Subject: Radio-controlled toy robot for next year's range

Hello,

We need a radio-controlled toy robot for children of three and up, with a head, two arms and a track on each side. The tracks may run or be for show. It drives, spins on the spot, plays music, dances and lights its eyes. The child turns the head and raises the arms by hand, and they must stay where they are put. We plan 200,000 a year.

We are a toy maker with our own tool room, board line and hand assembly benches. Every extra tool and every left-and-right mix-up costs us, so please keep the number of different pieces down. The robot, without remote and packing, should cost us no more than 6 euros to make.

It should stay within 140 mm wide, 115 mm long and 135 mm high, however head and arms are set, and weigh under 250 g. The head should turn at least 80 degrees each way, and each arm should swing through at least 190 degrees.

It is used indoors, dry, on hard floors and thin mats, and should cross an edge of 2 mm. On a hard floor we want 0.15 m/s or more, and never above 0.3 m/s. One charge should give 1.6 hours of play, with driving and music about half of the time. It charges from any 5 V USB-C cable within two hours and must not drive while plugged in. It has to work with our 2.4 GHz remote.

It must pass EN 71-1 and EN 62115. The tests we worry about are a 90 N pull at the wrist, along the arm and across it, a 0.34 N m twist on the head, a 110 N squeeze on the crown and a 50 N thumb on an eye. Children mustn't be able to reach the battery without a tool.

Kind regards,
Product management

# The design

## What a child does to it

Driving is the light duty. At the 250 g limit each driven wheel carries at most 0.25 × 9.81 / 2 = 1.2 N. With a grip of 0.8 it can push about 1 N before it slips. The hands set the structure: 90 N at a wrist is over 35 times the robot's weight. The arm's path into the chassis therefore gets the most attention.

## Layout

| Question | Chosen | Weighed against it | Why the other loses |
|---|---|---|---|
| Tracks | Rigid pods, each hiding one driven wheel and two small support rollers | Running belts | Two belts and their wheels to buy and fit, and a nip for small fingers |
| Motors | Across the body | Lengthwise in the pods | Needs a right-angle gear stage, and the pod is only 16.2 wide inside for a 15.1 can |
| Left and right drives | One unit, turned half round | Mirrored units | Second tools for both pod halves and the gear case |
| Elbow | Fixed bend | Hinge | A second friction joint inside a 10.2 mm elbow, under the same 90 N |
| Holding a pose | Squeezed O-ring | Click detent | Holds only in steps, and its small springs wear |

Each pod has two rollers, so there are four in all. These choices serve the 6 euro aim: two motors, shared tools, no belts.

Two 130 motors end to end, with their terminals, need 2 × (25 + 3) = 56 mm. The gear cases stand 52 apart. The half turn solves this as well: it puts the motors at y −7.1 and +7.1, so that each one's terminals pass beside the other can.

## 48 to 1 beside a small wheel

Three spur stages of module 0.5, 9:36, 9:36 and 9:27, give 48:1. With a 24 mm tyre, 10,000 rpm becomes 208 rpm, or π × 0.024 × 208 / 60 = 0.26 m/s. That is the unloaded speed at 3.7 V; a full cell at 4.2 V brings it to about 0.3.

A slipping tyre needs 1 N × 12 mm = 12 mN m. The motor's running torque of 0.7 mN m gives 0.7 × 48 × 0.65 = 22 mN m. The tyres slip first, so there is no clutch. If a child holds a wheel, the driver limits its motor to 0.6 A, which makes 46 mN m at the wheel. On the output gear's 6.75 mm pitch radius that is 6.8 N, and 3.2 mm wide nylon teeth, meshing over 3, carry it: with a form factor of 0.3, 6.8 / (3 × 0.5 × 0.3) = 15 MPa, where moist nylon yields near 40.

The pod's inner wall is also the lid of the gear case. The 2 mm gear pins are held at both ends, with no separate cover.

The rollers hang 1.2 above the bottom of the tyres. With one pair on an edge and the other on the floor, the tyres still touch up to 2 × 1.2 = 2.4 mm. The price is a slight lean: atan(1.2 / 31) = 2.2 degrees, nose down.

## Getting 90 N out of an arm

Each arm turns on a 9.6 mm peg with a flange. The two torso halves close round it, so nothing has to snap in and nothing can pull out.

- **Peg.** A sideways pull at the wrist acts 35 mm from the shoulder axis. 90 × 35 = 3,150 N mm on a section modulus of 84 mm³ gives 37 MPa, plus 1.5 from the direct pull.
- **Forearm stub.** 8.2 mm thick, cored to 3.2 at the elbow, loaded 22 mm away: 90 × 22 / 53 = 37 MPa.

ABS takes about 42 MPa for a short time. That would put the 10-second test within reach, but neither section would bear that load for long. Nor do these sums count the sharp corner at each root. Both corners must be rounded, and the stress there worked out, before release.

From the peg the pull runs through webs in the torso to two 2.3 × 12 screws at the waist. These clamp two tabs, 6 × 3 mm, of a bridge that ties the drive units together. I estimate 33 MPa at a tab's foot with the upper arm level, and about 43 in a small notch with the arm raised. That is the weakest place I have found, those corners aside. Arms and bridge are therefore moulded in PC/ABS, which yields near 55 MPa, or 55 / 43 = 1.3 times the highest of these estimates. The arms' cement has still to be tried on it.

## A head that turns, stays and keeps its wires

The head has a hollow 16.1 mm spigot, trapped in the neck in the same way. A lug on its flange meets stops at 90 degrees each way, which protects the four wires inside. The 0.34 N m twist puts about 33 N on the lug.

A 25 mm ring under the head carries a squeeze. A load 7 mm behind the neck's axis still falls inside the ring's 12.5 mm radius, so the head doesn't tip. But the roof is highest at the brim, 37.5 mm ahead of the axis. There 110 × (37.5 − 12.5) = 2,750 N mm would tip the head over the ring's edge but for the spigot, whose 14 mm groove has still to be checked for it.

O-rings of 1.5 mm cord sit in 1.15 mm gaps, a squeeze of 23%. I expect about 55 mN m at the neck and 35 at a shoulder. An arm of some 5 g needs only about 1 mN m.

A thumb on an eye pushes the lens on its reflector cup, the cup on the eye board, and the board on ribs in both head shells.

## Pieces, materials and processes

At 200,000 a year moulds pay for themselves, and nearly every made piece is injection moulded. That asks for walls near 1.6 mm, 0.6 degrees of draft, and 3 degrees where mould halves close on each other in a notch.

| Pieces | Material | Process |
|---|---|---|
| Torso, head shells, switch slider | White ABS | Moulded |
| Pods, gear cases, hubs, visor, ears | Black ABS | Moulded |
| Bridge, arms | Black PC/ABS | Moulded |
| Wheel faces, bogies | ABS | Moulded, sprayed silver with the back masked for cement |
| Eye lenses | Blue PC | Moulded |
| Reflector cups | Blue ABS | Moulded |
| Compound gears, rollers | Acetal | Moulded; they run on steel pins |
| Pinions, output gears | PA6 | Moulded; pressed on steel |
| Tyres, grommet | TPE | Moulded |
| Axles | C10C steel wire | Cut, knurled, nickel plated |
| Three boards | FR4 | Etched and soldered |

Silver trim as separate caps means that the black pods need no paint masks. Motors, cell, speaker, lamps, switch, connectors, pins, O-rings and screws are bought.

## Power and wires

Radio and eyes draw 0.035 A; driving and music add 0.31 A for half of the time. The mean is 0.19 A. A 300 mAh cell would last 300 / 190 = 1.58 hours, about a minute too little even when new. The 400 mAh cell chosen lasts 400 / 190 = 2.1 hours. Peaks reach 2 × 0.6 + 0.3 + 0.035 = 1.54 A, under a 2 A resettable fuse. The charger draws 0.29 A from the cable. Plugging in a cable switches off the transistor that feeds all loads.

With a fifth lost to ageing, the cell still lasts 0.8 × 400 / 190 = 1.7 hours. It is 36.5 mm long and just fits between the ribs of the bridge's tabs. Its leads lie on its protection board, which leaves them room to bend.

The lead to the port board is 110 mm long and lies folded, so the back can stand aside while the plugs go in. On the main board only the two motor plugs are alike.

## Building and opening it

1. Build two identical drive units: wheel, gears, rollers, pod halves, motor.
2. Screw the bridge on both; add cell and main board.
3. Load the visor with lenses, cups and eye board, and close the head.
4. Cement the arms, and roll on their O-rings. Screw the port board, with the slider on its switch, into the back.
5. Lay chassis, head and arms in the front shell, plug in the leads, and close the back with six screws.

The same six screws open it for service, and they keep children from the cell.

## Against the brief

| Target | Verdict |
|---|---|
| 140 × 115 × 135 mm | Met: 125 × 101 × 120, the length with the head half turned and an arm swung back |
| Under 250 g | To be tested: 224 g estimated |
| Head 80 degrees each way, arm 190 | Met one at a time: 90 each way, and 215. Missed together: a half-turned head touches a hand that is held straight up. May they touch, or must the arms get shorter? |
| Poses stay | To be tested |
| Spin, dance, music, eyes | To be tested: each side has its own motor, and speaker and lamps are drawn |
| 0.15 to 0.3 m/s | To be tested: 0.26 unloaded at 3.7 V, about 0.3 on a full cell, and less on the floor. A fast motor could exceed the limit, so the driver must cap its voltage |
| 2 mm edge | To be tested; the geometry allows 2.4. A thick rug will stop it |
| 1.6 hours | To be tested: 2.1 expected from a new cell, 1.7 from an aged one. Driving without a rest gives 70 minutes |
| Charged in two hours | To be tested: about 105 minutes expected. To suit any USB-C cable, each CC pin needs 5.1 kΩ to ground, which isn't in the model yet |
| No driving while plugged in | To be tested: the switching is meant to prevent it |
| 2.4 GHz remote | To be tested, once the buyer names its protocol and a radio chip is chosen |
| 90 N at the wrist | To be tested, once peg and stub have rounded roots: elsewhere at most 43 MPa estimated, at the tab with the arm raised, where PC/ABS yields near 55. ABS would miss it there |
| Twist, squeeze, thumb on an eye | To be tested; a squeeze beyond the ring's edge would also load the spigot |
| Battery out of reach | Met: behind screws |
| EN 71-1, EN 62115 | To be tested |
| Few different pieces | Partly met: drive units, forearms and ears are the same left and right, but the arm shells are handed, and 29 different mouldings remain |
| 6 euros | Not costed; served by the shared drive unit, fixed elbows and two motors |

The model that follows doesn't have shorter arms. Next:

1. Round the roots of peg and stub, try the arms' cement on PC/ABS, and pull a wrist with the arm level and raised. Holds up the release.
2. Time play and charging. Holds up the release.
3. Ask the buyer about head and hand. Holds up only the arm moulds.
4. Cost the robot, with the 400 mAh cell and PC/ABS, before any mould is ordered.

design.py (build123d, millimetres) builds the pieces and their assembly, and ends with product, the parts list, where each made piece names the folder of its shop programs. Its other words: bodies: what moves as one, the first standing still; joins: how the copies of a body hold; joints: a tree, each at 0 in the pose drawn; holds_by: the pair that keeps a setting, or hand, or load; stops: copies that meet at the end of a range; couples: gears, screws, belts and cables; rolls: how it runs on the floor; cables: drawn only; order: each copy with the way it comes from, and how far; show: about six seconds of the product at work; along: threaded on before the wire is fixed; yearly: how many are made in a year; spec: the ratings, loads, sizes and flows of such a product; drives: what moves each axis; tools: tool points with their payload. Part 1 of 3:

FILE: design.py
"""Radio-controlled toy robot on dummy tracks. It looks along -y; its left side is +x."""

import functools
import math

from build123d import *


X, Y, Z = Vector(1, 0, 0), Vector(0, 1, 0), Vector(0, 0, 1)
BASE = Align.CENTER, Align.CENTER, Align.MIN
HUNG = Align.CENTER, Align.CENTER, Align.MAX
FRONT, REAR = -1, 1
UPPER, LOWER = 1, -1
SIDES = 1, -1  # left, right

# Mouldings in general
WALL = 1.6
DRAFT = 0.6
SHUT_OFF = 3  # lean of a notch's edges, along which the mould's halves close on each other
CORNER_R, ROOT_FILLET = WALL / 2, WALL / 4  # between walls, and at the foot of a rim
GATE_ROOM = 0.6  # over the mark of a gate
LEAD_IN = 0.3
GROOVE_W, GROOVE_DEEP = 0.6, 0.4

# Screw joints, for 2.3 thread-forming screws
SCREW_D, SCREW_HEAD_D, SCREW_HEAD_H = 2.3, 4.4, 1.9
PILOT_D, CLEAR_D, BOSS_D, TUBE_D, COUNTERBORE_D = 1.8, 2.6, 5, 7.4, 4.9
TUBE_FLOOR, SPIGOT = 2, 1

# Track pods: sizes of the left one, as (y, z); the right one is the same turned about z
WIDTH = 125
POD_IN, POD_SEAM, POD_OUT = 34.5, 48, 62
POD_INNER_FACE, POD_OUTER_FACE = 39, 58.4
IDLER_Y, IDLER_Z, BAND_R = 29.3, 15.5, 12.3
CARRIER_Y, CARRIER_Z, CARRIER_R = 16.7, 28.6, 7.1
RIBS, RIB_H, RIB_FOOT, RIB_TOP = 40, 0.9, 2.0, 1.4
SWAG_LINE = [(-31, 28.4), (-18, 22.7), (-9, 19.2), (0, 18), (9, 19.2), (18, 22.7), (31, 28.4)]
SWAG_NOTCH = [(-15, 36), (-4.2, 24.6), (4.2, 24.6), (15, 36)]
SWAG_H, PANEL_H, PANEL_W, PANEL_Z = 1.8, 1.0, 34, 14.2
WINDOWS, WINDOW_PITCH, WINDOW_W = 5, 6.5, 4.8
RIVETS, RIVET_D = [(0, 20.4), (4.8, 20.9), (9.5, 22.4), (23.6, 27.6)], 2
HUB_RELIEF_D, HUB_RELIEF_H = 19, 1.8
LARGE_D, SMALL_D, MIDDLE_D, MIDDLE_Z = 20.4, 10, 8.5, 29.6
SPOKES, SLOT_R = 5, 6.2
LARGE_DISH, SMALL_DISH, MIDDLE_DISH, BOGIE_DISH, BOGIE_DROP = 1.4, 0.6, 0.9, 0.5, 0.8
BOGIE_Y, BOGIE_Z, BOGIE_D, BOGIE_SPAN, BOGIE_LINK_H = 9, 9, 7.3, 8.4, 2.2
TRIM_H = WIDTH / 2 - POD_OUTER_FACE
TRIM_WALL, TRIM_TAPER, TRIM_PLAY, TRIM_KEY = 1.1, 0.1, 0.05, 1.1  # each wheel face is a cap, keyed and cemented on a ring of the pod
ROLLER_Y, ROLLER_D, ROLLER_W = 31, 10, 3
ROLLER_LIFT = 1.2  # the tyres keep the floor while one pair of rollers stands on an edge of twice this
ROLLER_Z = ROLLER_D / 2 + ROLLER_LIFT

# Wheel drive: 130 motor, three spur stages, 48 : 1
MODULE, PINION_T, WHEEL_T, OUTPUT_T, SHIFT, BACKLASH, ROOT_R = 0.5, 9, 36, 27, 0.4, 0.05, 0.15
RATIO = (WHEEL_T / PINION_T) ** 2 * OUTPUT_T / PINION_T
TYRE_D, TYRE_W, HUB_D, HUB_L, WHEEL_SLOT, TYRE_STRETCH = 24, 6, 19, 7.4, 21, 0.5
PIN_D, ROLLER_PIN_L, GEAR_PIN_L, GEAR_PIN_X, PIN_SEAT_D, PIN_BOSS_D = 2, 12, 14, 27, 2.05, 4.4
RUNNING_D, PRESSED_D = 2.15, 1.98  # greased bores; hubs that knurls bite into
GEAR_W, OUTPUT_W, COMPOUND_L, PINION_L, OUTPUT_L, END_PLAY = 2.2, 3.2, 5.8, 4.6, 3.6, 0.15
GEAR_RECESS, ROLLER_WEB, HUB_WEB = 0.8, 1.4, 1.6  # the gates lie on these sunk webs, clear of the thrust faces
OUTPUT_CHAMFER = 0.6  # of the output gear's tips, where they pass the boss of the second gear's pin
PINION_X, FIRST_X, SECOND_X, OUTPUT_X = 28.6, 28.9, 32.4, 35.2
AXLE_L = 21
STAGE_ANGLES = 157, 31, 139  # from the axle to the second gear, on to the first, on to the motor
MOTOR_D, MOTOR_FLATS, MOTOR_L, MOTOR_CAP, MOTOR_BOSS_D, MOTOR_BOSS_H, MOTOR_SHAFT_L = 20.1, 15.1, 25, 5, 6.1, 1.6, 9
MOTOR_TAB_R, MOTOR_TAB_L = 6.6, 3
MOTOR_RPM, MOTOR_RATED, MOTOR_STALL, GEAR_EFFICIENCY = 10000, 0.0007, 0.0029, 0.65
IDLE_AMPS, STALL_AMPS, LIMIT_AMPS = 0.09, 1.1, 0.6  # the motor driver holds each motor to the limit
MOTOR_PEAK = MOTOR_STALL * (LIMIT_AMPS - IDLE_AMPS) / (STALL_AMPS - IDLE_AMPS)


def step(start, length, angle):
    return start[0] + length * math.cos(math.radians(angle)), start[1] + length * math.sin(math.radians(angle))


AXLE = 0, TYRE_D / 2
SECOND = step(AXLE, MODULE * (OUTPUT_T + PINION_T) / 2, STAGE_ANGLES[0])
FIRST = step(SECOND, MODULE * (WHEEL_T + PINION_T) / 2, STAGE_ANGLES[1])
MOTOR = step(FIRST, MODULE * (WHEEL_T + PINION_T) / 2, STAGE_ANGLES[2])

# Gear case and bridge
CASE_X, CASE_WALL, CASE_EDGE, CASE_GAP = 26, 1.3, 2.4, 37.8
CASE_CORNERS = [(13.5, 8.8, 6), (14.5, 28.8, 5), (-14.5, 28.8, 5), (-13.5, 8.8, 6)]  # y, z, radius
CASE_END, CASE_TOP = (size + CASE_CORNERS[1][2] for size in CASE_CORNERS[1][:2])
CASE_SCREWS = [(14.6, 12), (-14.3, 28.6)]
CRADLE_L, CRADLE_WALL, CRADLE_PLAY, CASE_FILLET, LUG_TOP, LUG_H = 14, 1.35, 0.05, 0.5, 30.2, 9.4
LUG_X, LUG_YS = 21.5, (5.6, 13.4)
BRIDGE_Z, BRIDGE_L, BRIDGE_W, BRIDGE_T = 39.2, 60, 35, 2.2
BRIDGE_TOP = BRIDGE_Z + BRIDGE_T
LEG = 1.8, 29
TAB_Y, TAB_W, TAB_T = -10.3, 6, 3  # front face, width and thickness of the tabs that the torso screws clamp
TAB_RIB_Y, TAB_RIB_L, TAB_RIB_T, TAB_RIB_H = -9.4, 5.5, 1.6, 5

# Torso: side profiles as (depth from the seam, z); rows as (x, share of depth, share of height above the waist, lean)
SEAM, BELLY_Z, WAIST_Z = -2, 12, 44
PROFILE = {
    FRONT: [(0, 72), (8, 69.6), (15, 65.3), (22.5, 59.3), (29.5, 52.8), (34.3, 47.5), (36, 43.5), (34.3, 38.7), (28.8, 28.5), (23, 18.3), (19.4, 12.25)],
    REAR: [(0, 72), (8, 71.2), (16, 67.5), (23, 61), (28.5, 52), (32.3, 42), (34.4, 31), (34.5, 23), (33.2, 18), (30.5, 14.6), (25, 12.35)],
}
TORSO_ROWS = [(0, 1, 1, 0), (11, 0.99, 0.99, 4), (20, 0.955, 0.95, 14), (26, 0.89, 0.88, 30), (30.2, 0.78, 0.79, 54), (32.2, 0.64, 0.68, 73)]
PAD_X, PAD_Z, PAD_CROWN, PAD_SWEEP, PAD_EDGE, PAD_CORNER, BLEND = 39, 44, 56, 110, 2.4, 3.2, 1.5
PAD_LINE = {FRONT: [(-4, 36.9), (20.5, 37.3), (21, 45), (7, 62.5), (-4, 64.5)], REAR: [(-4, 36.9), (22.5, 37.3), (17.5, 56), (8.5, 63.8), (-4, 64.2)]}
NECK_Y, NECK_R, NECK_TOP, NECK_ROOT, NECK_STEP, DECK = -8.5, 16.4, 81, 54, 0.7, 1.9
NECK_STEP_LINE = [(-26, 69.2), (-7.6, 77)]
BIB_LINE, BIB_R, BIB_H = [(-26, 65.2), (-8, 71.6)], 15.9, 0.7  # the lower step, which fades out at the sides
NAPE_ROWS = [(62, 18, 13), (NECK_TOP + 1, 16.3, 7.6)]  # z, half width, depth
NAPE_CORNER = 7
CHEST_COLLAR = [(18.3, 74), (17.8, 65), (15, 58.2), (8.8, 53.6), (0, 52.2)]
BACK_COLLAR = [(20.4, 74), (19.6, 66), (17, 60), (9.5, 54.3), (0, 52.6)]
CHEST_SEAMS = [[(12.2, 10), (12.2, 30), (12.2, 40), (11.4, 47), (8.8, 53.6)], [(21.2, 10), (21.5, 35), (22.2, 55.7), (22.6, 74)], [(15, 58.2), (22.2, 55.7)]]
BACK_SEAMS = [[(22.6, 17), (22.6, 45), (23.2, 74)]]
BELLY_LINES, BELLY_LINE_W = (18.3, 28.5, 38.7), 24.4
NECK_SCREW, WAIST_SCREW, FLOOR_SCREW = (12.5, 73.5), (27, 46), (19.5, 12.5)  # x, z
FLOOR_TUBE_L = 27
NOTCH_LAND_X = 31.6
WEB_T, WEB_START = 1.1, {FRONT: TAB_Y - 0.3, REAR: 4}
GUSSET_Y, GUSSET_Z = 18, 40.5  # under the waist screws' tubes
PORT_X, PORT_Z, PORT_PLAY = 9, 31, 0.45
SWITCH_RECESS, SWITCH_FLOOR = (11, 8.5), 31.2
SLIDER_KNOB, SLIDER_FLANGE, SLIDER_Y = (5, 5.4, 3), (11.5, 7.6, 1), 28.4

# Head: z from its seam
HEAD_Z, HEAD_W, HEAD_BACK, HEAD_R, HEAD_DRAFT = 101, 65, 14.5, 16, 1.5
HEAD_H = {UPPER: 19, LOWER: 18.5}
ROOF_R, ROOF_Y, RIM_R = 450, -46, 1.2  # the roof falls away from the brim
BRIM = {UPPER: (-48.8, 90), LOWER: (-43.5, 130)}  # front and radius of the open edge
MOUTH_Y, MOUTH_WALL = -37.6, 2.3
VENT_Y, VENT_PITCH, VENT_W, VENT_LENGTHS = -13.5, 4, 1.4, (16, 22, 24, 22, 16)
REAR_SCREW = 15.2, -1.5
FRONT_SCREW = 18, -21  # keeps the mouth shut on the visor
THRUST_D, THRUST_Z = 25, NECK_TOP + 0.05
# Greased O-rings lie in glands of spigot and pegs. The closing torso squeezes them by a quarter, and they keep head and arms where they are set
NECK_RING, SHOULDER_RING, CORD, CORD_GAP, GLAND_W, PIVOT_PLAY, RING_LEAD_IN = 14, 7.5, 1.5, 1.15, 1.9, 0.2, 0.5
NECK_BORE, SHOULDER_BORE = NECK_RING + 2 * CORD_GAP, SHOULDER_RING + 2 * CORD_GAP
SPIGOT_D, SPIGOT_BORE, SPIGOT_FLANGE_D, SPIGOT_FLANGE_Z, SPIGOT_FLANGE_H = NECK_BORE - PIVOT_PLAY, 11.4, 19.6, 77.9, 1.6
NECK_RING_Z, NECK_SEAT_Z, SLOT_FLARE = 79.5, 78.2, 0.6
STOP_LUG_R, STOP_LUG_W, HEAD_TURN = 11.5, 7, 90
VISOR_FRONT, VISOR_CURVE, VISOR_BACK, VISOR_PLAY = -46.3, 130, -36, 0.2
VISOR_GATE_POCKET = 4.6, 2  # in the chin
EYE_X, EYE_Z, EYE_D, EYE_RING_D, EYE_RING_Y = 15.6, 0.25, 19, 22.2, -46.7
LENS_SEAT, LENS_FLANGE_D, LENS_WALL, LENS_SIDE, LENS_RISE = -41.6, 21.2, 1.2, 3.8, 2.6
EAR_Y, EAR_D, EAR_FACE_D, EAR_BACK, EAR_X = -22.7, 17.4, 14.6, 28.8, 35.4
BAR_H, BAR_FRONT, BAR_END, BAR_X = 6, -35.5, -1, 32.1
EAR_RIB, EAR_RIB_YS, EAR_RIB_Z = (6, 1), (EAR_Y, -8), 1.5
EYE_RIB_T, EYE_RIB_Z, EYE_RIB_PLAY = 1.1, 2.5, 0.1

# Arms: (y, z) from the shoulder axis; rows as (x from the arm's seam, share of the outline)
ARM_X, SHOULDER_Z = 46.2, 52.5
ARM_LINE = [(6.8, -0.3), (4.6, 4.3), (-4, 6.5), (-12, 5.9), (-16.5, 3.6), (-18, -0.2), (-15.6, -3.1), (-11, -5.2), (-5.5, -7.2), (0, -6), (4.8, -4)]
ARM_ROWS = [(0, 1), (2, 0.95), (3.8, 0.8), (5.1, 0.56), (5.7, 0.28)]
ARM_MID, ARM_WALL, ARM_ROOM_END, ARM_RIB_T = -5.5, 1.6, -9.5, 1
ARM_GROOVES, ARM_GROOVE_PITCH, ARM_GROOVE_Y, ARM_GROOVE_L = 6, 2.2, -5.5, 8
ELBOW, FOREARM_RISE, ELBOW_D, ELBOW_DEEP = (-16.2, 2.6), 58, 10.2, 5.8
COLLAR_D, COLLAR_IN, COLLAR_OUT = 12, 35.2, 39.4
BULKHEAD_IN, BULKHEAD_OUT = 30.8, 33.4
PEG_D, PEG_FLANGE_D, PEG_FLANGE_H, PEG_TAIL, PEG_BORE = SHOULDER_BORE - PIVOT_PLAY, 12.2, 1.4, 1.2, 4
STUB_D, STUB_SHANK, STUB_NECK, STUB_HEAD, STUB_FLATS, STUB_CORE = 8.2, 2.6, (6, 1), (7.4, 1.1), 5.4, 3.4  # neck and head as (diameter, length)
STUB_L = STUB_SHANK + STUB_NECK[1] + STUB_HEAD[1]
STUB_GATE_X, STUB_GATE_POCKET = 2.45, 1.8
FOREARM_LINE = [(4.35, 0), (4.35, 0.7), (4.75, 0.9), (4.75, 1.5), (5.05, 1.9), (5.05, 3.5), (3.55, 16), (3.8, 16.2), (4.15, 21), (3, 21.3), (3, 22.6)]  # radius, length
FINGER_LINE = [(-3.6, 22), (2.2, 22), (3, 29.4), (-2.6, 33.4), (-3.5, 32.2), (0.8, 29), (0, 25.6), (-3.6, 25.2)]
MIDDLE_FINGER_LINE = [(1, 27), (3.3, 27), (3.6, 29.8), (-3.2, 34.6), (-4.2, 33), (1.2, 29.3)]
BACK_PLATE_LINE = [(1.5, 22.2), (3.1, 22.2), (3.9, 27.6), (3.1, 28.6), (1.5, 28.6)]
THUMB_LINE = [(-3.6, 22.2), (-1.2, 22.2), (-1.6, 26), (-4.4, 30.4), (-5.5, 29.8), (-5.4, 25.5)]
HAND_W, MIDDLE_FINGER_W, BACK_PLATE_W, THUMB_W = 7.6, 4.4, 6, 4
ARM_DOWN, ARM_UP = 48, 167  # the pod stops the elbow one way, and the hand the other

# Electrics
BOARD_T, BOARD_CORNER = 1.2, 2
CELL_X, CELL_L, CELL_W, CELL_T, CELL_BOARD_L, TAPE = 0.75, 36.5, 20, 6, 4.5, (24, 16, 0.8)
MAIN_BOARD, MAIN_Z, MAIN_HOLES = (40, 34), 50.6, [(15.5, -13.8), (-15.5, 13.8)]
# JST sockets: ways, pitch, depth, height, height with the plug, pin, hole
PH_2, PH_3, PH_4 = ((ways, 2, 4.5, 6, 8, 0.5, 0.75) for ways in (2, 3, 4))
XH_2 = 2, 2.5, 5.75, 7, 9.8, 0.64, 1
SOCKET_OFFSET = 0.55  # of the body from its row of pins
# Kind, x, y, turn. The last three are plugged with the chassis in the front shell, and stand behind its rim.
MAIN_SOCKETS = {"left motor": (PH_2, -7, -12.4, 180), "right motor": (PH_2, 4.6, 12.4, 0), "head": (PH_4, -12.5, 5, 0), "port": (PH_3, -5, 12.4, 180), "cell": (XH_2, 13.2, 11.5, 180)}
PORT_BOARD, PORT_BOARD_Y, PORT_HOLES = (44, 16), 22.3, [(19, 0), (-19, 0)]
PORT_PADS = [(-2.4, 5.6), (0, 5.6), (2.4, 5.6)]
EYE_BOARD, EYE_BOARD_Y, EYE_HOLES = (42, 19), -30.5, [(0, 6.4), (0, -6.4)]
EYE_PADS, SPEAKER_SOCKET = [(x, 0) for x in (3.6, 1.2, -1.2, -3.6)], (8, 4)
USB_W, USB_T, USB_H = 8.94, 3.26, 10  # USB-C receptacle shell
USB_PINS = [(x, y) for y in (-0.8, 0.8) for x in (-2.4, 0, 2.4)]
USB_STAKES, USB_STAKE, USB_STAKE_HOLE = [(x, y) for y in (-2.5, 2.5) for x in (-2.4, 2.4)], (0.9, 0.3), 1.1  # the shell's legs, which take the plug's forces
SWITCH_BODY, SWITCH_LEVER, SWITCH_TRAVEL, SWITCH_LEGS = (8.6, 4.4, 4.5), (2, 1.5, 4), 2, [(4.1, 0), (-4.1, 0)]
SPEAKER_D, SPEAKER_H, SPEAKER_RIM, SPEAKER_SEAT = 28, 5, 2, 14.3
LED_PITCH, WIRE_D, CELL_WIRE_D = 2.54, 0.9, 1.2
GROMMET_BORE, GROMMET_RIM_D, GROMMET_WALL, GROMMET_BARB, GROMMET_SLIT = 2.2, 14, 1.2, 0.5, 1
GROMMET_L = THRUST_Z + WALL - SPIGOT_FLANGE_Z + SPIGOT_FLANGE_H + 0.1


# Shared features

def peg(at, way, d, length, draft=DRAFT):
    """A round pin that narrows along its way, or widens if the draft is negative."""
    plane = Plane(at, z_dir=way)
    if not draft:
        return Solid.make_cylinder(d / 2, length, plane)
    return Solid.make_cone(d / 2, d / 2 - length * math.tan(math.radians(draft)), length, plane)


def block(xs, ys, zs):
    return Solid.make_box(*(abs(b - a) for a, b in (xs, ys, zs)), Plane((min(xs), min(ys), min(zs))))


def wedge(xs, start, end, zs, draft):
    """A block along y, of true size at its start, that narrows, or widens if the draft is negative."""
    def section(y):
        cut = abs(y - start) * math.tan(math.radians(draft))
        x0, x1, z0, z1 = min(xs) + cut, max(xs) - cut, min(zs) + cut, max(zs) - cut
        return Wire.make_polygon([(x0, y, z0), (x1, y, z0), (x1, y, z1), (x0, y, z1)])
    return Solid.make_loft([section(start), section(end)], ruled=True)


def turned(profile, at=(0, 0, 0), way=Z):
    """A solid of revolution from (radius, height) corners."""
    face = Face(Wire.make_polygon([(r, 0, h) for r, h in profile]))
    return Solid.revolve(face, 360, Axis.Z).moved(Plane(at, z_dir=way).location)


def bore(at, way, d, depth, true_at=None):
    """A blind hole with a lead-in. A deep one has draft, and is of size d at the depth true_at."""
    r = lambda h: d / 2 + (0 if true_at is None else (true_at - h) * math.tan(math.radians(DRAFT)))
    return turned([(0, -0.01), (r(0) + LEAD_IN, -0.01), (r(LEAD_IN), LEAD_IN), (r(depth), depth), (0, depth)], at, way)


def pilot(at, way, depth):
    return bore(at, way, PILOT_D, depth, 3)


def ring_gland(at, way, d):
    """The groove for an O-ring of that bore."""
    return turned([(d / 2, -GLAND_W / 2), (d / 2 + CORD, -GLAND_W / 2), (d / 2 + CORD, GLAND_W / 2), (d / 2, GLAND_W / 2)], at, way)


def boss(at, way, length):
    return peg(at, way, BOSS_D, length, -DRAFT)


def tube(at, way, length):
    """Takes the boss that ends at `at`; the screw is driven along `way`."""
    return peg(Vector(at) + way * SPIGOT, -way, TUBE_D, length, -DRAFT)


def counterbore(at, way, length, grow=0):
    return peg(Vector(at) - way * (TUBE_FLOOR - grow), -way, COUNTERBORE_D + 2 * grow, length, -DRAFT)


def tube_holes(at, way, length):
    r = BOSS_D / 2 + 0.1
    seat = [(0, -TUBE_FLOOR - 1), (CLEAR_D / 2, -TUBE_FLOOR - 1), (CLEAR_D / 2, 0), (r, 0), (r, SPIGOT - LEAD_IN), (r + LEAD_IN, SPIGOT + 0.01), (0, SPIGOT + 0.01)]
    return [counterbore(at, way, length), turned(seat, at, way)]


def hull(circles, grow=0):
    """The face inside a band round circles (u, v, radius), given anticlockwise."""
    pairs = list(zip(circles, circles[1:] + circles[:1]))
    normals = [math.degrees(math.atan2(b[1] - a[1], b[0] - a[0]) - math.acos((a[2] - b[2]) / math.dist(a[:2], b[:2]))) for a, b in pairs]
    edges = []
    for k, (a, b) in enumerate(pairs):
        start, end = normals[k - 1], normals[k]
        arc = [step(a, a[2] + grow, t) for t in (start, start + (end - start) % 360 / 2, end)]
        edges += [Edge.make_three_point_arc(*arc), Edge.make_line(arc[2], step(b, b[2] + grow, end))]
    return Face(Wire(edges))


def strips(lines):
    """Narrow faces along smooth lines: the plan of engraved grooves."""
    with BuildSketch() as plan:
        for points in lines:
            line = Edge.make_spline([Vector(p) for p in points])
            marks = [(line @ (k / 16), (line % (k / 16)).cross(Z) * GROOVE_W / 2) for k in range(17)]
            left, right = (Edge.make_spline([p + n * s for p, n in marks]) for s in SIDES)
            face = Face(Wire([left, Edge.make_line(left @ 1, right @ 1), right, Edge.make_line(right @ 0, left @ 0)]))
            add(face if face.normal_at().Z > 0 else -face)
    return plan.sketch


def both_sides(line):
    return [(-u, v) for u, v in line]


def spoke_slots(radius, width, span):
    with BuildSketch() as slots:
        for k in range(SPOKES):
            with BuildLine(mode=Mode.PRIVATE) as arc:
                CenterArc((0, 0), radius, 90 - span / 2 + k * 360 / SPOKES, span)
            SlotArc(arc.wire(), width)
    return slots.sketch


# Track pods

BAND = [(IDLER_Y, IDLER_Z, BAND_R), (CARRIER_Y, CARRIER_Z, CARRIER_R), (-CARRIER_Y, CARRIER_Z, CARRIER_R), (-IDLER_Y, IDLER_Z, BAND_R)]
POD_SCREWS = [Vector(POD_SEAM, s * IDLER_Y, IDLER_Z) for s in SIDES]
# Diameter, height, depth of the dish
LARGE, SMALL, MIDDLE, BOGIE = (LARGE_D, TRIM_H, LARGE_DISH), (SMALL_D, TRIM_H, SMALL_DISH), (MIDDLE_D, TRIM_H, MIDDLE_DISH), (BOGIE_D, TRIM_H - BOGIE_DROP, BOGIE_DISH)
TRIM_PLACES = {LARGE: [(s * IDLER_Y, IDLER_Z) for s in SIDES], SMALL: [(s * CARRIER_Y, CARRIER_Z) for s in SIDES], MIDDLE: [(0, MIDDLE_Z)],
               BOGIE: [(s * BOGIE_Y + t * BOGIE_SPAN / 2, BOGIE_Z) for s in SIDES for t in SIDES]}


def pod_shell(edge, face):
    """Half a band, from the seam to its edge, closed by a sunk side wall."""
    way = math.copysign(1, edge - POD_SEAM)
    # Bearing of the axle and seats of the roller pins as (place, gap, bore, depth)
    seats = [(AXLE, HUB_L / 2, RUNNING_D, 4.6 if way > 0 else 6), *[((s * ROLLER_Y, ROLLER_Z), ROLLER_W / 2, PIN_SEAT_D, 4.5) for s in SIDES]]
    seats = [(Vector(POD_SEAM + way * (gap + END_PLAY), *place), d, depth) for place, gap, d, depth in seats]
    with BuildPart() as shell:
        with BuildSketch(Plane.YZ.offset(POD_SEAM)):
            add(hull(BAND))
        extrude(amount=edge - POD_SEAM, taper=DRAFT)
        with BuildSketch(Plane.YZ.offset(POD_SEAM)):
            add(hull(BAND, -WALL))
        extrude(amount=face - way * WALL - POD_SEAM, taper=DRAFT, mode=Mode.SUBTRACT)
        with BuildSketch(Plane.YZ.offset(edge)):
            add(hull(BAND, -WALL))
        extrude(amount=face - edge, taper=1, mode=Mode.SUBTRACT)
        for x, radius in ((face - way * WALL, CORNER_R), (face, ROOT_FILLET)):
            fillet(shell.edges().filter_by_position(Axis.X, x - 0.01, x + 0.01), radius)
        add([peg(at, X * way, PIN_BOSS_D, abs(face - at.X) - WALL / 2, -DRAFT) for at, _, _ in seats])
        add([bore(at, X * way, d, depth, depth) for at, d, depth in seats], mode=Mode.SUBTRACT)
    return shell.part


def track_ribs(edge):
    track = hull(BAND).outer_wire()
    top = track.param_at_point((0, CARRIER_Z + CARRIER_R))
    with BuildPart() as rib:
        with BuildSketch():
            Polygon((-RIB_FOOT / 2, 0.5), (-RIB_TOP / 2, -RIB_H), (RIB_TOP / 2, -RIB_H), (RIB_FOOT / 2, 0.5), align=None)
        extrude(amount=edge - POD_SEAM, taper=DRAFT)
    spots = [(top + (k + 0.5) / RIBS) % 1 for k in range(RIBS)]
    return [Plane.YZ.offset(POD_SEAM).location * Plane(track @ t, x_dir=track % t, z_dir=Z).location * rib.part for t in spots]


def wheel_openings():
    """For the tyre and the rollers. They narrow from the seam into both halves."""
    openings = [(0, WHEEL_SLOT, 5.5, HUB_L / 2), *[(s * ROLLER_Y, ROLLER_D + 1.2, ROLLER_Z + 2, ROLLER_W / 2 + END_PLAY) for s in SIDES]]
    with BuildPart() as part:
        for y, long, high, deep in openings:
            with BuildSketch(Plane.YZ.offset(POD_SEAM)):
                with Locations((y, 0)):
                    Rectangle(long, high, align=(Align.CENTER, Align.MIN))
            extrude(amount=deep, both=True, taper=SHUT_OFF)
    return part.solids()


def swag(inset=0):
    """The riveted plate that hangs between the large wheels."""
    with BuildSketch() as plate:
        with BuildLine():
            curve = Spline([(y, z + inset) for y, z in SWAG_LINE])
            Polyline(curve @ 1, (SWAG_LINE[-1][0], 40), (SWAG_LINE[0][0], 40), curve @ 0)
        make_face()
        Polygon(*[(y + math.copysign(inset, y), z - inset) for y, z in SWAG_NOTCH], align=None, mode=Mode.SUBTRACT)
        add(hull(BAND, -WALL / 2), mode=Mode.INTERSECT)
    return plate.sketch


def trim_key(d, high, play=0):
    """The rib inside a wheel face, or with play its notch."""
    return block((-TRIM_KEY / 2 - play, TRIM_KEY / 2 + play), (TRIM_WALL / 2 - d / 2, 2 * TRIM_WALL - d / 2 + 5 * play), (0, high))


def trim_seat(kind):
    """The ring that fills the rim of a wheel face."""
    d, high, dish = kind
    r, top = d / 2 - TRIM_WALL - TRIM_PLAY, high - dish - TRIM_WALL - 0.1
    inner = r - TRIM_TAPER - TRIM_WALL
    with BuildPart() as seat:
        add(turned([(inner, 0), (r, 0), (r - TRIM_TAPER, top - LEAD_IN), (r - TRIM_TAPER - LEAD_IN, top), (inner + 0.05, top)]))
        if kind != BOGIE:
            add(trim_key(d, high, 2 * TRIM_PLAY), mode=Mode.SUBTRACT)
    return seat.part


def make_pod_outer():
    face = Plane.YZ.offset(POD_OUTER_FACE)
    with BuildPart() as pod:
        add(pod_shell(POD_OUT, POD_OUTER_FACE))
        add(peg((POD_OUTER_FACE, 0, MIDDLE_Z), X, MIDDLE_D + 2 * TRIM_PLAY, ROOT_FILLET, 0), mode=Mode.SUBTRACT)  # the middle wheel face sits flat beside the rim's fillet
        with BuildSketch(face):
            with Locations((0, PANEL_Z)):
                Rectangle(PANEL_W, 9, align=(Align.CENTER, Align.MIN))
            with Locations((0, PANEL_Z + 1.1)):
                with GridLocations(WINDOW_PITCH, 0, WINDOWS, 1):
                    Rectangle(WINDOW_W, 9, align=(Align.CENTER, Align.MIN), mode=Mode.SUBTRACT)
        extrude(amount=PANEL_H)
        with BuildSketch(face):
            add(swag())
            with Locations(*TRIM_PLACES[SMALL]):
                Circle(SMALL_D / 2 + 0.15, mode=Mode.SUBTRACT)
        extrude(amount=SWAG_H)
        with BuildSketch(face):  # room for the gate mark under each small wheel face
            with Locations(*[(y, z - SMALL_D / 2) for y, z in TRIM_PLACES[SMALL]]):
                Ellipse(2 * GATE_ROOM, GATE_ROOM)
        extrude(amount=SWAG_H, mode=Mode.SUBTRACT)
        add([peg((POD_OUTER_FACE + SWAG_H, y, z), X, RIVET_D, 0.7, 30) for y, z in RIVETS + both_sides(RIVETS[1:])])
        add([face.location * Pos(y, z) * trim_seat(kind) for kind, places in TRIM_PLACES.items() for y, z in places])
        # Screw bosses
        add([boss(at, X, POD_OUTER_FACE - WALL / 2 - POD_SEAM) for at in POD_SCREWS])
        add([pilot(at, X, 9) for at in POD_SCREWS], mode=Mode.SUBTRACT)
        add(track_ribs(POD_OUT))
        add(wheel_openings(), mode=Mode.SUBTRACT)
    return pod.part


def make_pod_inner():
    face = Plane.YZ.offset(POD_INNER_FACE)
    hubs = [(s * IDLER_Y, IDLER_Z) for s in SIDES]
    with BuildPart() as pod:
        add(pod_shell(POD_IN, POD_INNER_FACE))
        with BuildSketch(face):
            with Locations(*hubs):
                Circle(HUB_RELIEF_D / 2)
                add(spoke_slots(SLOT_R, 2.4, 30), mode=Mode.SUBTRACT)
        extrude(amount=-HUB_RELIEF_H)
        add([peg((POD_INNER_FACE, *hub), -X, TUBE_D + 0.4, HUB_RELIEF_H + 0.7, 3) for hub in hubs] + [tube(at, X, POD_SEAM + SPIGOT - POD_INNER_FACE - WALL / 2) for at in POD_SCREWS])
        add([hole for at in POD_SCREWS for hole in tube_holes(at, X, 12)], mode=Mode.SUBTRACT)
        # The wall is the lid of the gear case: locating ridge, pin seats and screw holes
        with BuildSketch(face):
            add(hull(CASE_CORNERS, -CASE_WALL - 0.1))
            add(hull(CASE_CORNERS, -CASE_WALL - 1), mode=Mode.SUBTRACT)
            with Locations(AXLE):
                Circle(MODULE * OUTPUT_T / 2 + 1.5, mode=Mode.SUBTRACT)
        extrude(amount=-1)
        seats = [Vector(x + COMPOUND_L + END_PLAY, *place) for place, x in ((FIRST, FIRST_X), (SECOND, SECOND_X))]
        end = GEAR_PIN_X + GEAR_PIN_L + 0.2
        add([peg(at, X, PIN_BOSS_D - 0.7, POD_INNER_FACE - at.X, -DRAFT) for at in seats] + [peg((end + 1.1, at.Y, at.Z), -X, PIN_BOSS_D, end + 1 - POD_INNER_FACE, -DRAFT) for at in seats])
        add([bore(at, X, PIN_SEAT_D, end - at.X, end - at.X) for at in seats] + [peg((POD_INNER_FACE, y, z), X, CLEAR_D, WALL, 0) for y, z in CASE_SCREWS], mode=Mode.SUBTRACT)
        add(track_ribs(POD_IN))
        add([*wheel_openings(), block((POD_IN - 1, POD_INNER_FACE), (-CASE_GAP / 2, CASE_GAP / 2), (0, 8))], mode=Mode.SUBTRACT)
    return pod.part


def wheel_face(kind, hub_d):
    """A dished wheel with a raised hub, hollow behind."""
    d, high, dish = kind
    r, web = d / 2, high - dish
    with BuildPart() as wheel:
        with BuildSketch(Plane.XZ):
            Polygon((0, web - TRIM_WALL), (r - TRIM_WALL - TRIM_TAPER, web - TRIM_WALL), (r - TRIM_WALL, 0), (r, 0), (r - 0.08, high - 0.3), (r - 0.35, high), (r - 1.1, high),
                    (r - 1.1 - dish * 0.6, web), (hub_d / 2, web), (hub_d / 2 - 0.3, web + dish * 0.7), (0, web + dish * 0.85), align=None)
        revolve(axis=Axis.Z)
        if kind != BOGIE:
            add(trim_key(d, web - TRIM_WALL / 2))
    return wheel.part


def make_large_wheel_face():
    with BuildPart() as wheel:
        add(wheel_face(LARGE, 5.6))
        with BuildSketch():
            add(spoke_slots(SLOT_R + 0.5, 1.5, 36))
        extrude(amount=5, mode=Mode.SUBTRACT)
    return wheel.part


def make_small_wheel_face():
    with BuildPart() as wheel:
        add(wheel_face(SMALL, 3.2))
        with BuildSketch():
            add(spoke_slots(2.8, 0.9, 28))
        extrude(amount=5, mode=Mode.SUBTRACT)
    return wheel.part


def make_middle_wheel_face():
    return wheel_face(MIDDLE, 3.2)


def bogie_link():
    with BuildSketch() as link:
        SlotCenterToCenter(BOGIE_SPAN, 3.4)
        add(hull([(1.2, 0, 1.6), (0, 3.1, 1.8), (-1.2, 0, 1.6)]))
    return link.sketch


def make_bogie():
    ends = [(s * BOGIE_SPAN / 2, 0) for s in SIDES]
    with BuildPart() as bogie:
        add([Pos(x, 0, 0) * wheel_face(BOGIE, 2.4) for x, _ in ends])
        with BuildSketch(Plane.XY.offset(TRIM_H - BOGIE_LINK_H)):
            add(bogie_link())
        extrude(amount=BOGIE_LINK_H)
        with Locations(Plane.XY.offset(TRIM_H)):
            with Locations(*ends, (0, 3.1)):
                Cylinder(0.5, 0.5, align=HUNG, mode=Mode.SUBTRACT)
    return bogie.part


def make_roller():
    r, w, b = ROLLER_D / 2, ROLLER_W / 2, RUNNING_D / 2
    with BuildPart() as roller:
        with BuildSketch(Plane.XZ) as section:
            Polygon((b, 0), (r, 0), (r - 0.08, w - 0.6), (r - 0.6, w - 0.1), (r - 1.2, w - 0.1), (r - 1.4, ROLLER_WEB / 2), (b + 1.2, ROLLER_WEB / 2), (b + 1.1, w), (b + LEAD_IN, w), (b, w - LEAD_IN), align=None)
            mirror(about=Plane.XZ)
        revolve(axis=Axis.Z)
    return roller.part


# Wheel drive

def gear_outline(teeth):
    """Involute teeth of 20 degrees with rounded roots, one centred on +x. Pinions are shifted out and wheels in."""
    shift = SHIFT if teeth == PINION_T else -SHIFT
    pitch, pressure = MODULE * teeth / 2, math.radians(20)
    base, root = pitch * math.cos(pressure), pitch + MODULE * (shift - 1.25)
    tip = pitch + MODULE * (shift + (0.85 if teeth == PINION_T else 1))
    involute = lambda a: math.tan(a) - a
    thick = MODULE * (math.pi / 2 + 2 * shift * math.tan(pressure)) - BACKLASH
    half = lambda r: math.degrees(thick / 2 / pitch + involute(pressure) - involute(math.acos(min(base / r, 1))))
    foot, flare = max(base, root + ROOT_R + 0.05), math.degrees(ROOT_R / root)
    at = lambda r, s, k=0, out=0: step((0, 0), r, k * 360 / teeth + s * (half(max(r, foot)) + out))
    with BuildLine() as tooth:
        for s in SIDES:
            flank = Line(at(foot, s), at(root + ROOT_R, s))
            TangentArc(flank @ 1, at(root, s, out=flare), tangent=flank % 1)
            ThreePointArc(at(foot, s), at((foot + tip) / 2, s), at(tip, s))
        Line(at(tip, -1), at(tip, 1))
        Line(at(root, 1, out=flare), at(root, -1, 1, flare))
    return Face(Wire([edge.rotate(Axis.Z, k * 360 / teeth) for k in range(teeth) for edge in tooth.edges()]))


def make_pinion():
    with BuildPart() as pinion:
        extrude(gear_outline(PINION_T), PINION_L, dir=Z)
        add(bore((0, 0, 0), Z, PRESSED_D, PINION_L), mode=Mode.SUBTRACT)
    return pinion.part


def gear_recess(teeth):
    r = MODULE * teeth / 2 - 2
    return turned([(2.5, 0), (r, 0), (r - 0.2, GEAR_RECESS), (2.7, GEAR_RECESS)])


def make_compound_gear():
    with BuildPart() as gear:
        extrude(gear_outline(WHEEL_T), GEAR_W, dir=Z)
        extrude(gear_outline(PINION_T), COMPOUND_L, dir=Z)
        add(gear_recess(WHEEL_T), mode=Mode.SUBTRACT)
        add(bore((0, 0, 0), Z, RUNNING_D, COMPOUND_L), mode=Mode.SUBTRACT)
    return gear.part


def make_output_gear():
    tip, cut = MODULE * (OUTPUT_T / 2 + 1 - SHIFT), OUTPUT_CHAMFER
    with BuildPart() as gear:
        extrude(gear_outline(OUTPUT_T), OUTPUT_W, dir=Z)
        add(turned([(tip - cut, OUTPUT_W), (tip + cut, OUTPUT_W - 2 * cut), (tip + cut, OUTPUT_W)]), mode=Mode.SUBTRACT)
        add(peg((0, 0, 0), Z, BOSS_D, OUTPUT_L))
        add([gear_recess(OUTPUT_T), bore((0, 0, OUTPUT_L), -Z, PRESSED_D, OUTPUT_L)], mode=Mode.SUBTRACT)
    return gear.part


def steel_pin(length):
    with BuildPart() as pin:
        Cylinder(PIN_D / 2, length, align=BASE)
        chamfer(pin.edges().filter_by(GeomType.CIRCLE), 0.2)
    return pin.part


def make_axle():
    return steel_pin(AXLE_L)


TYRE_RIDGE = [(HUB_D / 2, -1.2), (HUB_D / 2 + 0.6, -0.7), (HUB_D / 2 + 0.6, 0.7), (HUB_D / 2, 1.2)]


def make_wheel_hub():
    r, w, b = HUB_D / 2, TYRE_W / 2, PRESSED_D / 2
    with BuildPart() as hub:
        with BuildSketch(Plane.XZ):
            Polygon((b, 0), (TYRE_RIDGE[2][0], 0), *TYRE_RIDGE[2:], (r, w - LEAD_IN), (r - LEAD_IN, w), (r - 1.3, w), (r - 1.4, HUB_WEB / 2), (2.6, HUB_WEB / 2), (2.5, HUB_L / 2),
                    (b + LEAD_IN, HUB_L / 2), (b, HUB_L / 2 - LEAD_IN), align=None)
            mirror(about=Plane.XZ)
        revolve(axis=Axis.Z)
    return hub.part


def make_tyre():
    r, w, grip = TYRE_D / 2, TYRE_W / 2, (HUB_D - TYRE_STRETCH) / 2
    with BuildPart() as tyre:
        with BuildSketch(Plane.XZ) as section:
            Polygon((grip, -w), (r, -w), (r, w), (grip, w), *[(u - TYRE_STRETCH / 2, v) for u, v in TYRE_RIDGE[::-1]], align=None)
            fillet(section.vertices().group_by(Axis.X)[-1], 1)
        revolve(axis=Axis.Z)
    return tyre.part


def motor_section(grow=0, corner=0):
    with BuildSketch() as section:
        Circle(MOTOR_D / 2 + grow)
        Rectangle(MOTOR_FLATS + 2 * grow, 2 * MOTOR_D, mode=Mode.INTERSECT)
        if corner:
            fillet(section.vertices(), corner)
    return section.sketch


def motor_mount():
    """The motor's cradle and the lugs for the bridge, with filleted feet that run into the case's floor."""
    back = Plane.YZ.offset(CASE_X)
    with BuildPart() as mount:
        with BuildSketch(back):
            add(hull(CASE_CORNERS))
        extrude(amount=CASE_WALL)
        with BuildSketch(back):
            with Locations(MOTOR):
                add(motor_section(CRADLE_PLAY + CRADLE_WALL, CASE_FILLET + CRADLE_WALL))
                add(motor_section(CRADLE_PLAY, CASE_FILLET), mode=Mode.SUBTRACT)
            with Locations((0, LUG_TOP)):
                Rectangle(60, 30, align=(Align.CENTER, Align.MIN), mode=Mode.SUBTRACT)
        extrude(amount=-CRADLE_L, taper=0.5)
        with BuildSketch(back):
            with Locations(*[(y, LUG_TOP) for y in LUG_YS]):
                Rectangle(BOSS_D, LUG_H, align=(Align.CENTER, Align.MAX))
        extrude(amount=LUG_X - BOSS_D / 2 - CASE_X, taper=0.5)
        fillet([edge for foot in mount.faces().filter_by(Plane.YZ).sort_by(Axis.X)[-2].inner_wires() for edge in foot.edges()], CASE_FILLET)
        split(bisect_by=back, keep=Keep.BOTTOM)
        extrude(mount.faces().group_by(Axis.X)[-1], amount=CASE_WALL / 2)
    return mount.solids()


def make_gear_case():
    floor = CASE_X + CASE_WALL
    with BuildPart() as case:
        with BuildSketch(Plane.YZ.offset(POD_INNER_FACE)):
            add(hull(CASE_CORNERS))
        extrude(amount=CASE_X - POD_INNER_FACE, taper=DRAFT)
        fillet(case.faces().sort_by(Axis.X)[0].edges(), CASE_EDGE)
        with BuildSketch(Plane.YZ.offset(POD_INNER_FACE)):
            add(hull(CASE_CORNERS, -CASE_WALL))
        extrude(amount=floor - POD_INNER_FACE, taper=DRAFT, mode=Mode.SUBTRACT)
        fillet(case.faces().filter_by(Plane.YZ).sort_by(Axis.X)[1].edges(), CASE_EDGE - CASE_WALL)
        chamfer(case.faces().sort_by(Axis.X)[-1].outer_wire().edges(), LEAD_IN)  # clears the fillet of the pod's rim
        add(motor_mount())
        add(bore((CASE_X, *MOTOR), X, MOTOR_BOSS_D + 0.1, CASE_WALL + 0.1), mode=Mode.SUBTRACT)
        for y in LUG_YS:
            add(pilot((LUG_X, y, LUG_TOP), -Z, LUG_H - 1.4), mode=Mode.SUBTRACT)
        # Seats of the gear pins and bosses for the lid
        for (y, z), x in ((FIRST, FIRST_X), (SECOND, SECOND_X)):
            add(peg((x - END_PLAY, y, z), -X, PIN_BOSS_D, x - END_PLAY - floor, -DRAFT))
        add(peg((floor, *FIRST), X, MODULE * WHEEL_T + 1.2, 6, 0) - peg((floor, *FIRST), X, 6, 6, 0), mode=Mode.SUBTRACT)  # clears the first gear
        for (y, z), x in ((FIRST, FIRST_X), (SECOND, SECOND_X)):
            deep = x - END_PLAY - (GEAR_PIN_X - 0.1)
            add(bore((x - END_PLAY, y, z), -X, PIN_SEAT_D, deep, deep), mode=Mode.SUBTRACT)
        for y, z in CASE_SCREWS:
            add(peg((POD_INNER_FACE, y, z), -X, BOSS_D - 0.3, POD_INNER_FACE - floor + 0.2, -DRAFT))
            add(pilot((POD_INNER_FACE, y, z), -X, 10), mode=Mode.SUBTRACT)
    return case.part


BRIDGE_SCREWS = [Vector(s * LUG_X, s * y, LUG_TOP) for s in SIDES for y in LUG_YS]


def tab(x):
    """An ear with draft on all sides and a filleted foot that runs into the plate; its thickness is true at the screw."""
    z, foot = WAIST_SCREW[1], BRIDGE_Z + 1
    grow = (z - foot) * math.tan(math.radians(DRAFT))
    with BuildPart() as part:
        with BuildSketch(Plane.XY.offset(foot)):
            with Locations((x, TAB_Y + TAB_T / 2)):
                Rectangle(TAB_W, TAB_T + 2 * grow)
        extrude(amount=z + TAB_W / 2 - foot, taper=DRAFT)
        fillet(part.edges().filter_by(Axis.Y).group_by(Axis.Z)[-1], 2.5)
        with BuildSketch(Plane.XY.offset(foot)):
            with Locations((x, TAB_Y + TAB_T / 2)):
                Rectangle(TAB_W, TAB_T + 2 * WALL)
        extrude(amount=BRIDGE_TOP - foot, taper=DRAFT)
        fillet(part.edges().filter_by(Axis.X).filter_by_position(Axis.Z, BRIDGE_TOP - 0.01, BRIDGE_TOP + 0.01).sort_by(Axis.Y)[1:3], CORNER_R)
        add(peg((x, TAB_Y - 1, z), Y, CLEAR_D, TAB_T + 2, 0), mode=Mode.SUBTRACT)
    return part.part


def tab_rib(side):
    """Braces a tab from inboard, on the right between two screws of the bridge."""
    with BuildPart() as rib:
        for rise, reach in ((0, TAB_RIB_L), (TAB_RIB_H, 0)):
            with BuildSketch(Plane.XY.offset(BRIDGE_TOP + rise)):
                with Locations((side * (WAIST_SCREW[0] - TAB_W / 2 - reach / 2), TAB_RIB_Y)):
                    Rectangle(reach + WALL, TAB_RIB_T - 2 * rise * math.tan(math.radians(DRAFT)))
        loft(ruled=True)
    return rib.part


def make_bridge():
    with BuildPart() as bridge:
        with BuildSketch(Plane.XY.offset(BRIDGE_Z)):
            RectangleRounded(BRIDGE_L, BRIDGE_W, 3)
        extrude(amount=BRIDGE_T)
        # Below: screw tubes, saddles on the motors and a stop behind their end caps
        for at in BRIDGE_SCREWS:
            add(peg(at, Z, TUBE_D + 0.6, BRIDGE_Z - LUG_TOP, -DRAFT))
        with BuildSketch(Plane.XY.offset(BRIDGE_Z)):
            with Locations(*[(s * x, s * MOTOR[0]) for s in SIDES for x in (9, 21)]):
                Rectangle(1.2, MOTOR_FLATS - 2)
            Rectangle(2 * (CASE_X - MOTOR_L) - 0.2, BRIDGE_W - 8)
        extrude(amount=-2.8, taper=1)
        for s in SIDES:
            add(peg((s * 3, s * MOTOR[0], MOTOR[1]), X * s, MOTOR_D + 0.05, MOTOR_L, 0), mode=Mode.SUBTRACT)
        # Under the tabs: legs that stiffen the plate's ends and stand on the gear cases
        with BuildSketch(Plane.XY.offset(BRIDGE_Z)):
            with Locations(*[(s * (BRIDGE_L - LEG[0]) / 2, 0) for s in SIDES]):
                Rectangle(*LEG)
        extrude(amount=CASE_TOP - 0.05 - BRIDGE_Z, taper=DRAFT)
        # Above: fence of the cell, posts of the main board, tabs for the torso screws
        with BuildSketch(Plane.XY.offset(BRIDGE_TOP)):
            with Locations(*[(0, s * (CELL_W / 2 + 1.2)) for s in SIDES]):
                Rectangle(20, 1.1)
            with Locations((CELL_X - CELL_L / 2 - 1.2, 0)):
                Rectangle(1.1, 8)
        extrude(amount=3.5, taper=1)
        for x, y in MAIN_HOLES:
            add(boss((x, y, MAIN_Z), -Z, MAIN_Z - BRIDGE_TOP))
            add(pilot((x, y, MAIN_Z), -Z, MAIN_Z - BRIDGE_TOP), mode=Mode.SUBTRACT)
            add(peg((x, -y, MAIN_Z), -Z, 2.2, MAIN_Z - BRIDGE_TOP, -1))
        add([tab(s * WAIST_SCREW[0]) for s in SIDES] + [tab_rib(s) for s in SIDES])
        for at in BRIDGE_SCREWS:
            add([counterbore(at, -Z, BRIDGE_TOP - LUG_TOP - TUBE_FLOOR), peg(at, Z, CLEAR_D, 3, 0)], mode=Mode.SUBTRACT)
    return bridge.part

# Torso

def trunk_section(side, inset, x, deep, high, lean):
    """One half of the side profile at x, moved in by inset."""
    profile = PROFILE[side]
    line = [Vector(d * deep, min(z, WAIST_Z) + max(z - WAIST_Z, 0) * high) for d, z in profile]
    run = [sum(math.dist(a, b) for a, b in zip(profile[:k], profile[1:])) for k in range(len(profile))]
    ways = [Vector(deep, -0.04), *((b - m).normalized() + (m - a).normalized() for a, m, b in zip(line, line[1:], line[2:])), (line[-1] - line[-2]).normalized()]
    line = [p + Vector(w.Y, -w.X).normalized() * inset * math.cos(math.radians(lean)) for p, w in zip(line, ways)]
    line[0], line[-1] = Vector(0, line[0].Y), line[-1] + ways[-1] * (profile[-1][1] + inset - line[-1].Y) / ways[-1].Y
    drafted = lambda p: 1 - p.X * math.tan(math.radians(DRAFT + 0.1)) / TORSO_ROWS[-1][0]
    place = lambda p: Vector((x - math.copysign(inset * math.sin(math.radians(lean)), x)) * drafted(p), SEAM + side * p.X, p.Y)
    heading = lambda w: place(Vector(w.X, w.Y)) - place(Vector())
    curve = Edge.make_spline([place(p) for p in line], [heading(ways[0]), heading(ways[-1])], parameters=run, scale=False)
    corners = [place(p) for p in (line[-1], Vector(0, BELLY_Z + inset), line[0])]
    return Wire([curve, *(Edge.make_line(a, b) for a, b in zip(corners, corners[1:]))])


@functools.cache
def trunk(side, inset=0):
    rows = [(-x, *rest) for x, *rest in TORSO_ROWS[:0:-1]] + TORSO_ROWS
    return Solid.make_loft([trunk_section(side, inset, *row) for row in rows])


def pad_roll(inset):
    """The crown of the pad, swept about an upright axis."""
    arc = [Vector(u, 0, v) for u, v in (step((PAD_SWEEP - PAD_CROWN, 0), PAD_CROWN - inset, angle) for angle in (-60, 0, 60))]
    section = Face(Wire([Edge.make_three_point_arc(*arc), Edge.make_line(arc[2], arc[0])]))
    return Solid.revolve(section.rotate(Axis.Z, -30), 60, Axis.Z)


def shoulder_pads(side, inset=0):
    with BuildPart() as pads:
        with BuildSketch(Plane.YZ.offset(PAD_X + 1)) as outline:
            Polygon(*[(SEAM + side * d, z) for d, z in PAD_LINE[side][::side]], align=None)
            fillet([v for v in outline.vertices() if side * (v.X - SEAM) > 0], PAD_CORNER)
            if inset:
                offset(amount=-inset, kind=Kind.INTERSECTION)
        extrude(amount=18, dir=-X)
        if side == FRONT:
            with Locations((PAD_X - PAD_CROWN, SEAM, PAD_Z)):
                Sphere(PAD_CROWN - inset, rotation=(0, 0, 180), mode=Mode.INTERSECT)
        else:  # flatter toward the back
            with Locations((PAD_X - PAD_SWEEP, SEAM, PAD_Z)):
                add(pad_roll(inset), mode=Mode.INTERSECT)
        crown = pads.faces().sort_by(Axis.X)[-1]
        fillet([e for e in crown.edges() if side * (e.center().Y - SEAM) > -1.5], PAD_EDGE - inset)
        split(bisect_by=Plane((0, SEAM, 0), z_dir=Y * side))
        mirror(about=Plane.YZ)
    return pads.solids()


def neck(side, inset=0, deck=0):
    with BuildPart() as part:
        if side == FRONT:
            r = NECK_R - inset
            with BuildSketch(Plane.XY.offset(NECK_ROOT)):
                with BuildLine():
                    throat = CenterArc((0, NECK_Y), r, 181, 178)
                    Polyline(throat @ 1, (r + 0.1, SEAM), (-r - 0.1, SEAM), throat @ 0)
                make_face()
            extrude(amount=NECK_TOP + 1 - NECK_ROOT)
        else:
            for z, w, d in NAPE_ROWS:
                w, d = w - inset, d - inset
                with BuildSketch(Plane.XY.offset(z)) as row:
                    Polygon((w, SEAM), (w - 0.5, SEAM + d), (0.5 - w, SEAM + d), (-w, SEAM), align=None)
                    fillet(row.vertices().group_by(Axis.Y)[-1], NAPE_CORNER - inset)
            loft()
        split(bisect_by=Plane((0, SEAM, NECK_TOP - deck), z_dir=(0, side * math.tan(math.radians(DRAFT)), 1)), keep=Keep.BOTTOM)
    return part.part


def torso_skin(side):
    """The trunk with shoulder pads and neck, blended into it."""
    with BuildPart() as part:
        add(trunk(side))
        if side == REAR:  # the edge of its flank, which runs into the pad's corner
            fillet(part.faces().sort_by(Axis.X)[-1].edges().sort_by(SortBy.LENGTH)[-1], BLEND)
        skin = part.solid().shell()
        for body in (shoulder_pads(side).sort_by(Axis.X)[-1], neck(side).solid()):
            add(body)
            fillet([edge for edge in part.edges() if abs((edge @ 0.5).Y - SEAM) > 0.05 and all(shell.distance_to(edge @ 0.5) < 0.001 for shell in (skin, body.shell()))], BLEND)
        split(bisect_by=Plane.YZ)
        mirror(about=Plane.YZ)
    return part.part


def neck_side(line, to):
    """All that lies between a slanting line across the neck and the height `to`."""
    with BuildPart() as part:
        with BuildSketch(Plane.YZ):
            Polygon(*line, (line[1][0], to), (line[0][0], to), align=None)
        extrude(amount=NECK_R + 1, both=True)
    return part.part


def neck_ledge():
    return neck_side(NECK_STEP_LINE, NECK_TOP + 1) - neck(FRONT, NECK_STEP, -0.5)


def neck_bib():
    return peg((0, NECK_Y - NECK_R - BIB_H + BIB_R, NECK_ROOT), Z, 2 * BIB_R, NECK_TOP - NECK_ROOT, 0) & neck_side(BIB_LINE, NECK_ROOT)


def torso_room(side, inset):
    with BuildPart() as room:
        add([trunk(side, inset), *shoulder_pads(side, inset), neck(side, inset + 0.3 * (side == FRONT), inset * DECK / WALL)])
    return room.part


def panel_lines(side):
    collar, seams = (CHEST_COLLAR, CHEST_SEAMS) if side == FRONT else (BACK_COLLAR, BACK_SEAMS)
    lines = [collar + both_sides(collar)[-2::-1], *seams, *map(both_sides, seams)]
    if side == FRONT:
        lines += [[(-BELLY_LINE_W / 2, z), (BELLY_LINE_W / 2, z)] for z in BELLY_LINES]
    with BuildPart() as grooves:
        with BuildSketch(Plane.XZ.offset(-SEAM)):
            add(strips(lines))
            with Locations((0, PROFILE[side][-1][1] + 1)):
                Rectangle(80, 10, align=(Align.CENTER, Align.MAX), mode=Mode.SUBTRACT)
        extrude(amount=40, dir=Y * side)
        add(trunk(side, GROOVE_DEEP), mode=Mode.SUBTRACT)
    return grooves.part


def case_notches(side):
    """Their ends, and a land along their tops, bear on the gear cases and keep the torso from pitching. Outside the land they widen toward the seam; the floor stays clear."""
    span, top = (side * (CASE_END + 0.05), SEAM - side * 2), CASE_TOP + 0.05
    return [wedge((s * (CASE_X - 0.4), s * 45), *span, (0, top), -SHUT_OFF) - wedge((0, s * NOTCH_LAND_X), *span, (top, 50), DRAFT) for s in SIDES]


def shoulder_bores():
    """Their edges at the seam are chamfered, so that the closing halves don't nip the O-rings."""
    r, lead = SHOULDER_BORE / 2, RING_LEAD_IN
    with BuildPart() as bores:
        with BuildSketch(Plane.YZ.offset(BULKHEAD_IN - 0.6)):
            with Locations((SEAM, SHOULDER_Z)):
                Circle(r)
                Polygon((0, r + lead), (-2 * lead, r - lead), (-2 * lead, lead - r), (0, -r - lead), (2 * lead, lead - r), (2 * lead, r - lead), align=None)
        extrude(amount=COLLAR_OUT + 2 - BULKHEAD_IN)
        mirror(about=Plane.YZ)
    return bores.solids()


def neck_slot(grow=0):
    """The way from the seam to the neck's bore. It flares, and so leads the O-ring in."""
    near, far = NECK_BORE / 2 + grow, NECK_BORE / 2 + SLOT_FLARE + grow
    with BuildPart() as slot:
        with BuildSketch(Plane.XY.offset(SPIGOT_FLANGE_Z - 1)):
            Polygon((near, NECK_Y), (far, SEAM), (-far, SEAM), (-near, NECK_Y), align=None)
        extrude(amount=6)
    return slot.part


def neck_bore():
    return peg((0, NECK_Y, SPIGOT_FLANGE_Z - 1), Z, NECK_BORE, 6, 0)


def neck_tongue():
    """Fills the slot and closes the bore. Its tips are chamfered for the O-ring."""
    tip = 3.5
    edge = math.sqrt(NECK_BORE ** 2 / 4 - tip ** 2) + RING_LEAD_IN
    with BuildPart() as tongue:
        add(neck_slot(-0.1) & block((-20, 20), (NECK_Y + tip, SEAM), (NECK_SEAT_Z, NECK_TOP)))
        with BuildSketch(Plane((0, NECK_Y, SPIGOT_FLANGE_Z))):
            Polygon((edge, tip), (0, tip + edge * 0.6), (-edge, tip), align=None)
        extrude(amount=6, mode=Mode.SUBTRACT)
    return tongue.part


def neck_seat(side, wide):
    """Thickens the deck round the bore."""
    return wedge((-wide / 2, wide / 2), SEAM, side * 30, (NECK_SEAT_Z, NECK_TOP + 1), -DRAFT)


def bulkheads(side):
    """The second bearing of each arm, on which its O-ring rubs. In the rear half it leans on the screw tube."""
    x, z = WAIST_SCREW
    sections = [((BULKHEAD_IN, BULKHEAD_OUT), (z - WEB_T, NECK_TOP))] + [((x + 2, BULKHEAD_IN + 1), (z - WEB_T + 0.1, z + 2.6))] * (side == REAR)
    return [wedge((s * a, s * b), SEAM, side * 40, zs, -DRAFT) for s in SIDES for (a, b), zs in sections]


def shoulder_webs(side):
    """Tie the shoulders to the waist screws, so that a pull on an arm goes straight into the bridge."""
    (x, z), t = WAIST_SCREW, WEB_T / 2
    sections = [section for s in SIDES for section in (((s * x, s * 45), (z - t, z + t)), ((s * x - t, s * x + t), (z, NECK_TOP)))]
    return [wedge(xs, WEB_START[side], side * 40, zs, -DRAFT) for xs, zs in sections]


def torso_hollow(side, posts, inside):
    """The room less what stands in it. The posts, and the webs on them, have filleted feet, up to the narrow pockets behind the shoulder webs."""
    room, webs = torso_room(side, WALL), shoulder_webs(side)
    with BuildPart() as hollow:
        add(room.cut(*posts, *webs))
        if posts:
            shells = [body.shell() for body in (room, *posts, *webs)]
            inboard = [edge for edge in hollow.edges() if abs((edge @ 0.5).X) < WAIST_SCREW[0] - WEB_T / 4 and side * ((edge @ 0.5).Y - SEAM) > 0.05]
            fillet([edge for edge in inboard if sum(shell.distance_to(edge @ 0.5) < 0.001 for shell in shells) > 1], CORNER_R)
    return hollow.part.cut(*inside, *bulkheads(side))


def torso_shell(side, inside, outside, posts=()):
    """Half the torso, with what stands inside and outside its wall."""
    half = block((-50, 50), (SEAM, SEAM + side * 50), (0, 99))
    collars = [peg((s * COLLAR_IN, SEAM, SHOULDER_Z), X * s, COLLAR_D, COLLAR_OUT - COLLAR_IN, 0) & half for s in SIDES]
    seats = [wedge((s * COLLAR_IN, s * 45), SEAM, SEAM + side * 30, (WAIST_SCREW[1] - WEB_T / 4, SHOULDER_Z + PEG_FLANGE_D / 2 + 0.4), -DRAFT) for s in SIDES]
    with BuildPart() as shell:
        add(torso_skin(side))
        add(panel_lines(side), mode=Mode.SUBTRACT)
        if side == FRONT:
            add(neck_ledge(), mode=Mode.SUBTRACT)
            add(neck_bib())
        add([*collars, *outside])
        add(torso_hollow(side, posts, [*inside, *seats]), mode=Mode.SUBTRACT)
        add([*case_notches(side), *shoulder_bores()], mode=Mode.SUBTRACT)
    return shell.part


SEAM_SCREWS = [Vector(s * x, SEAM + SPIGOT, z) for x, z in (NECK_SCREW, FLOOR_SCREW) for s in SIDES]
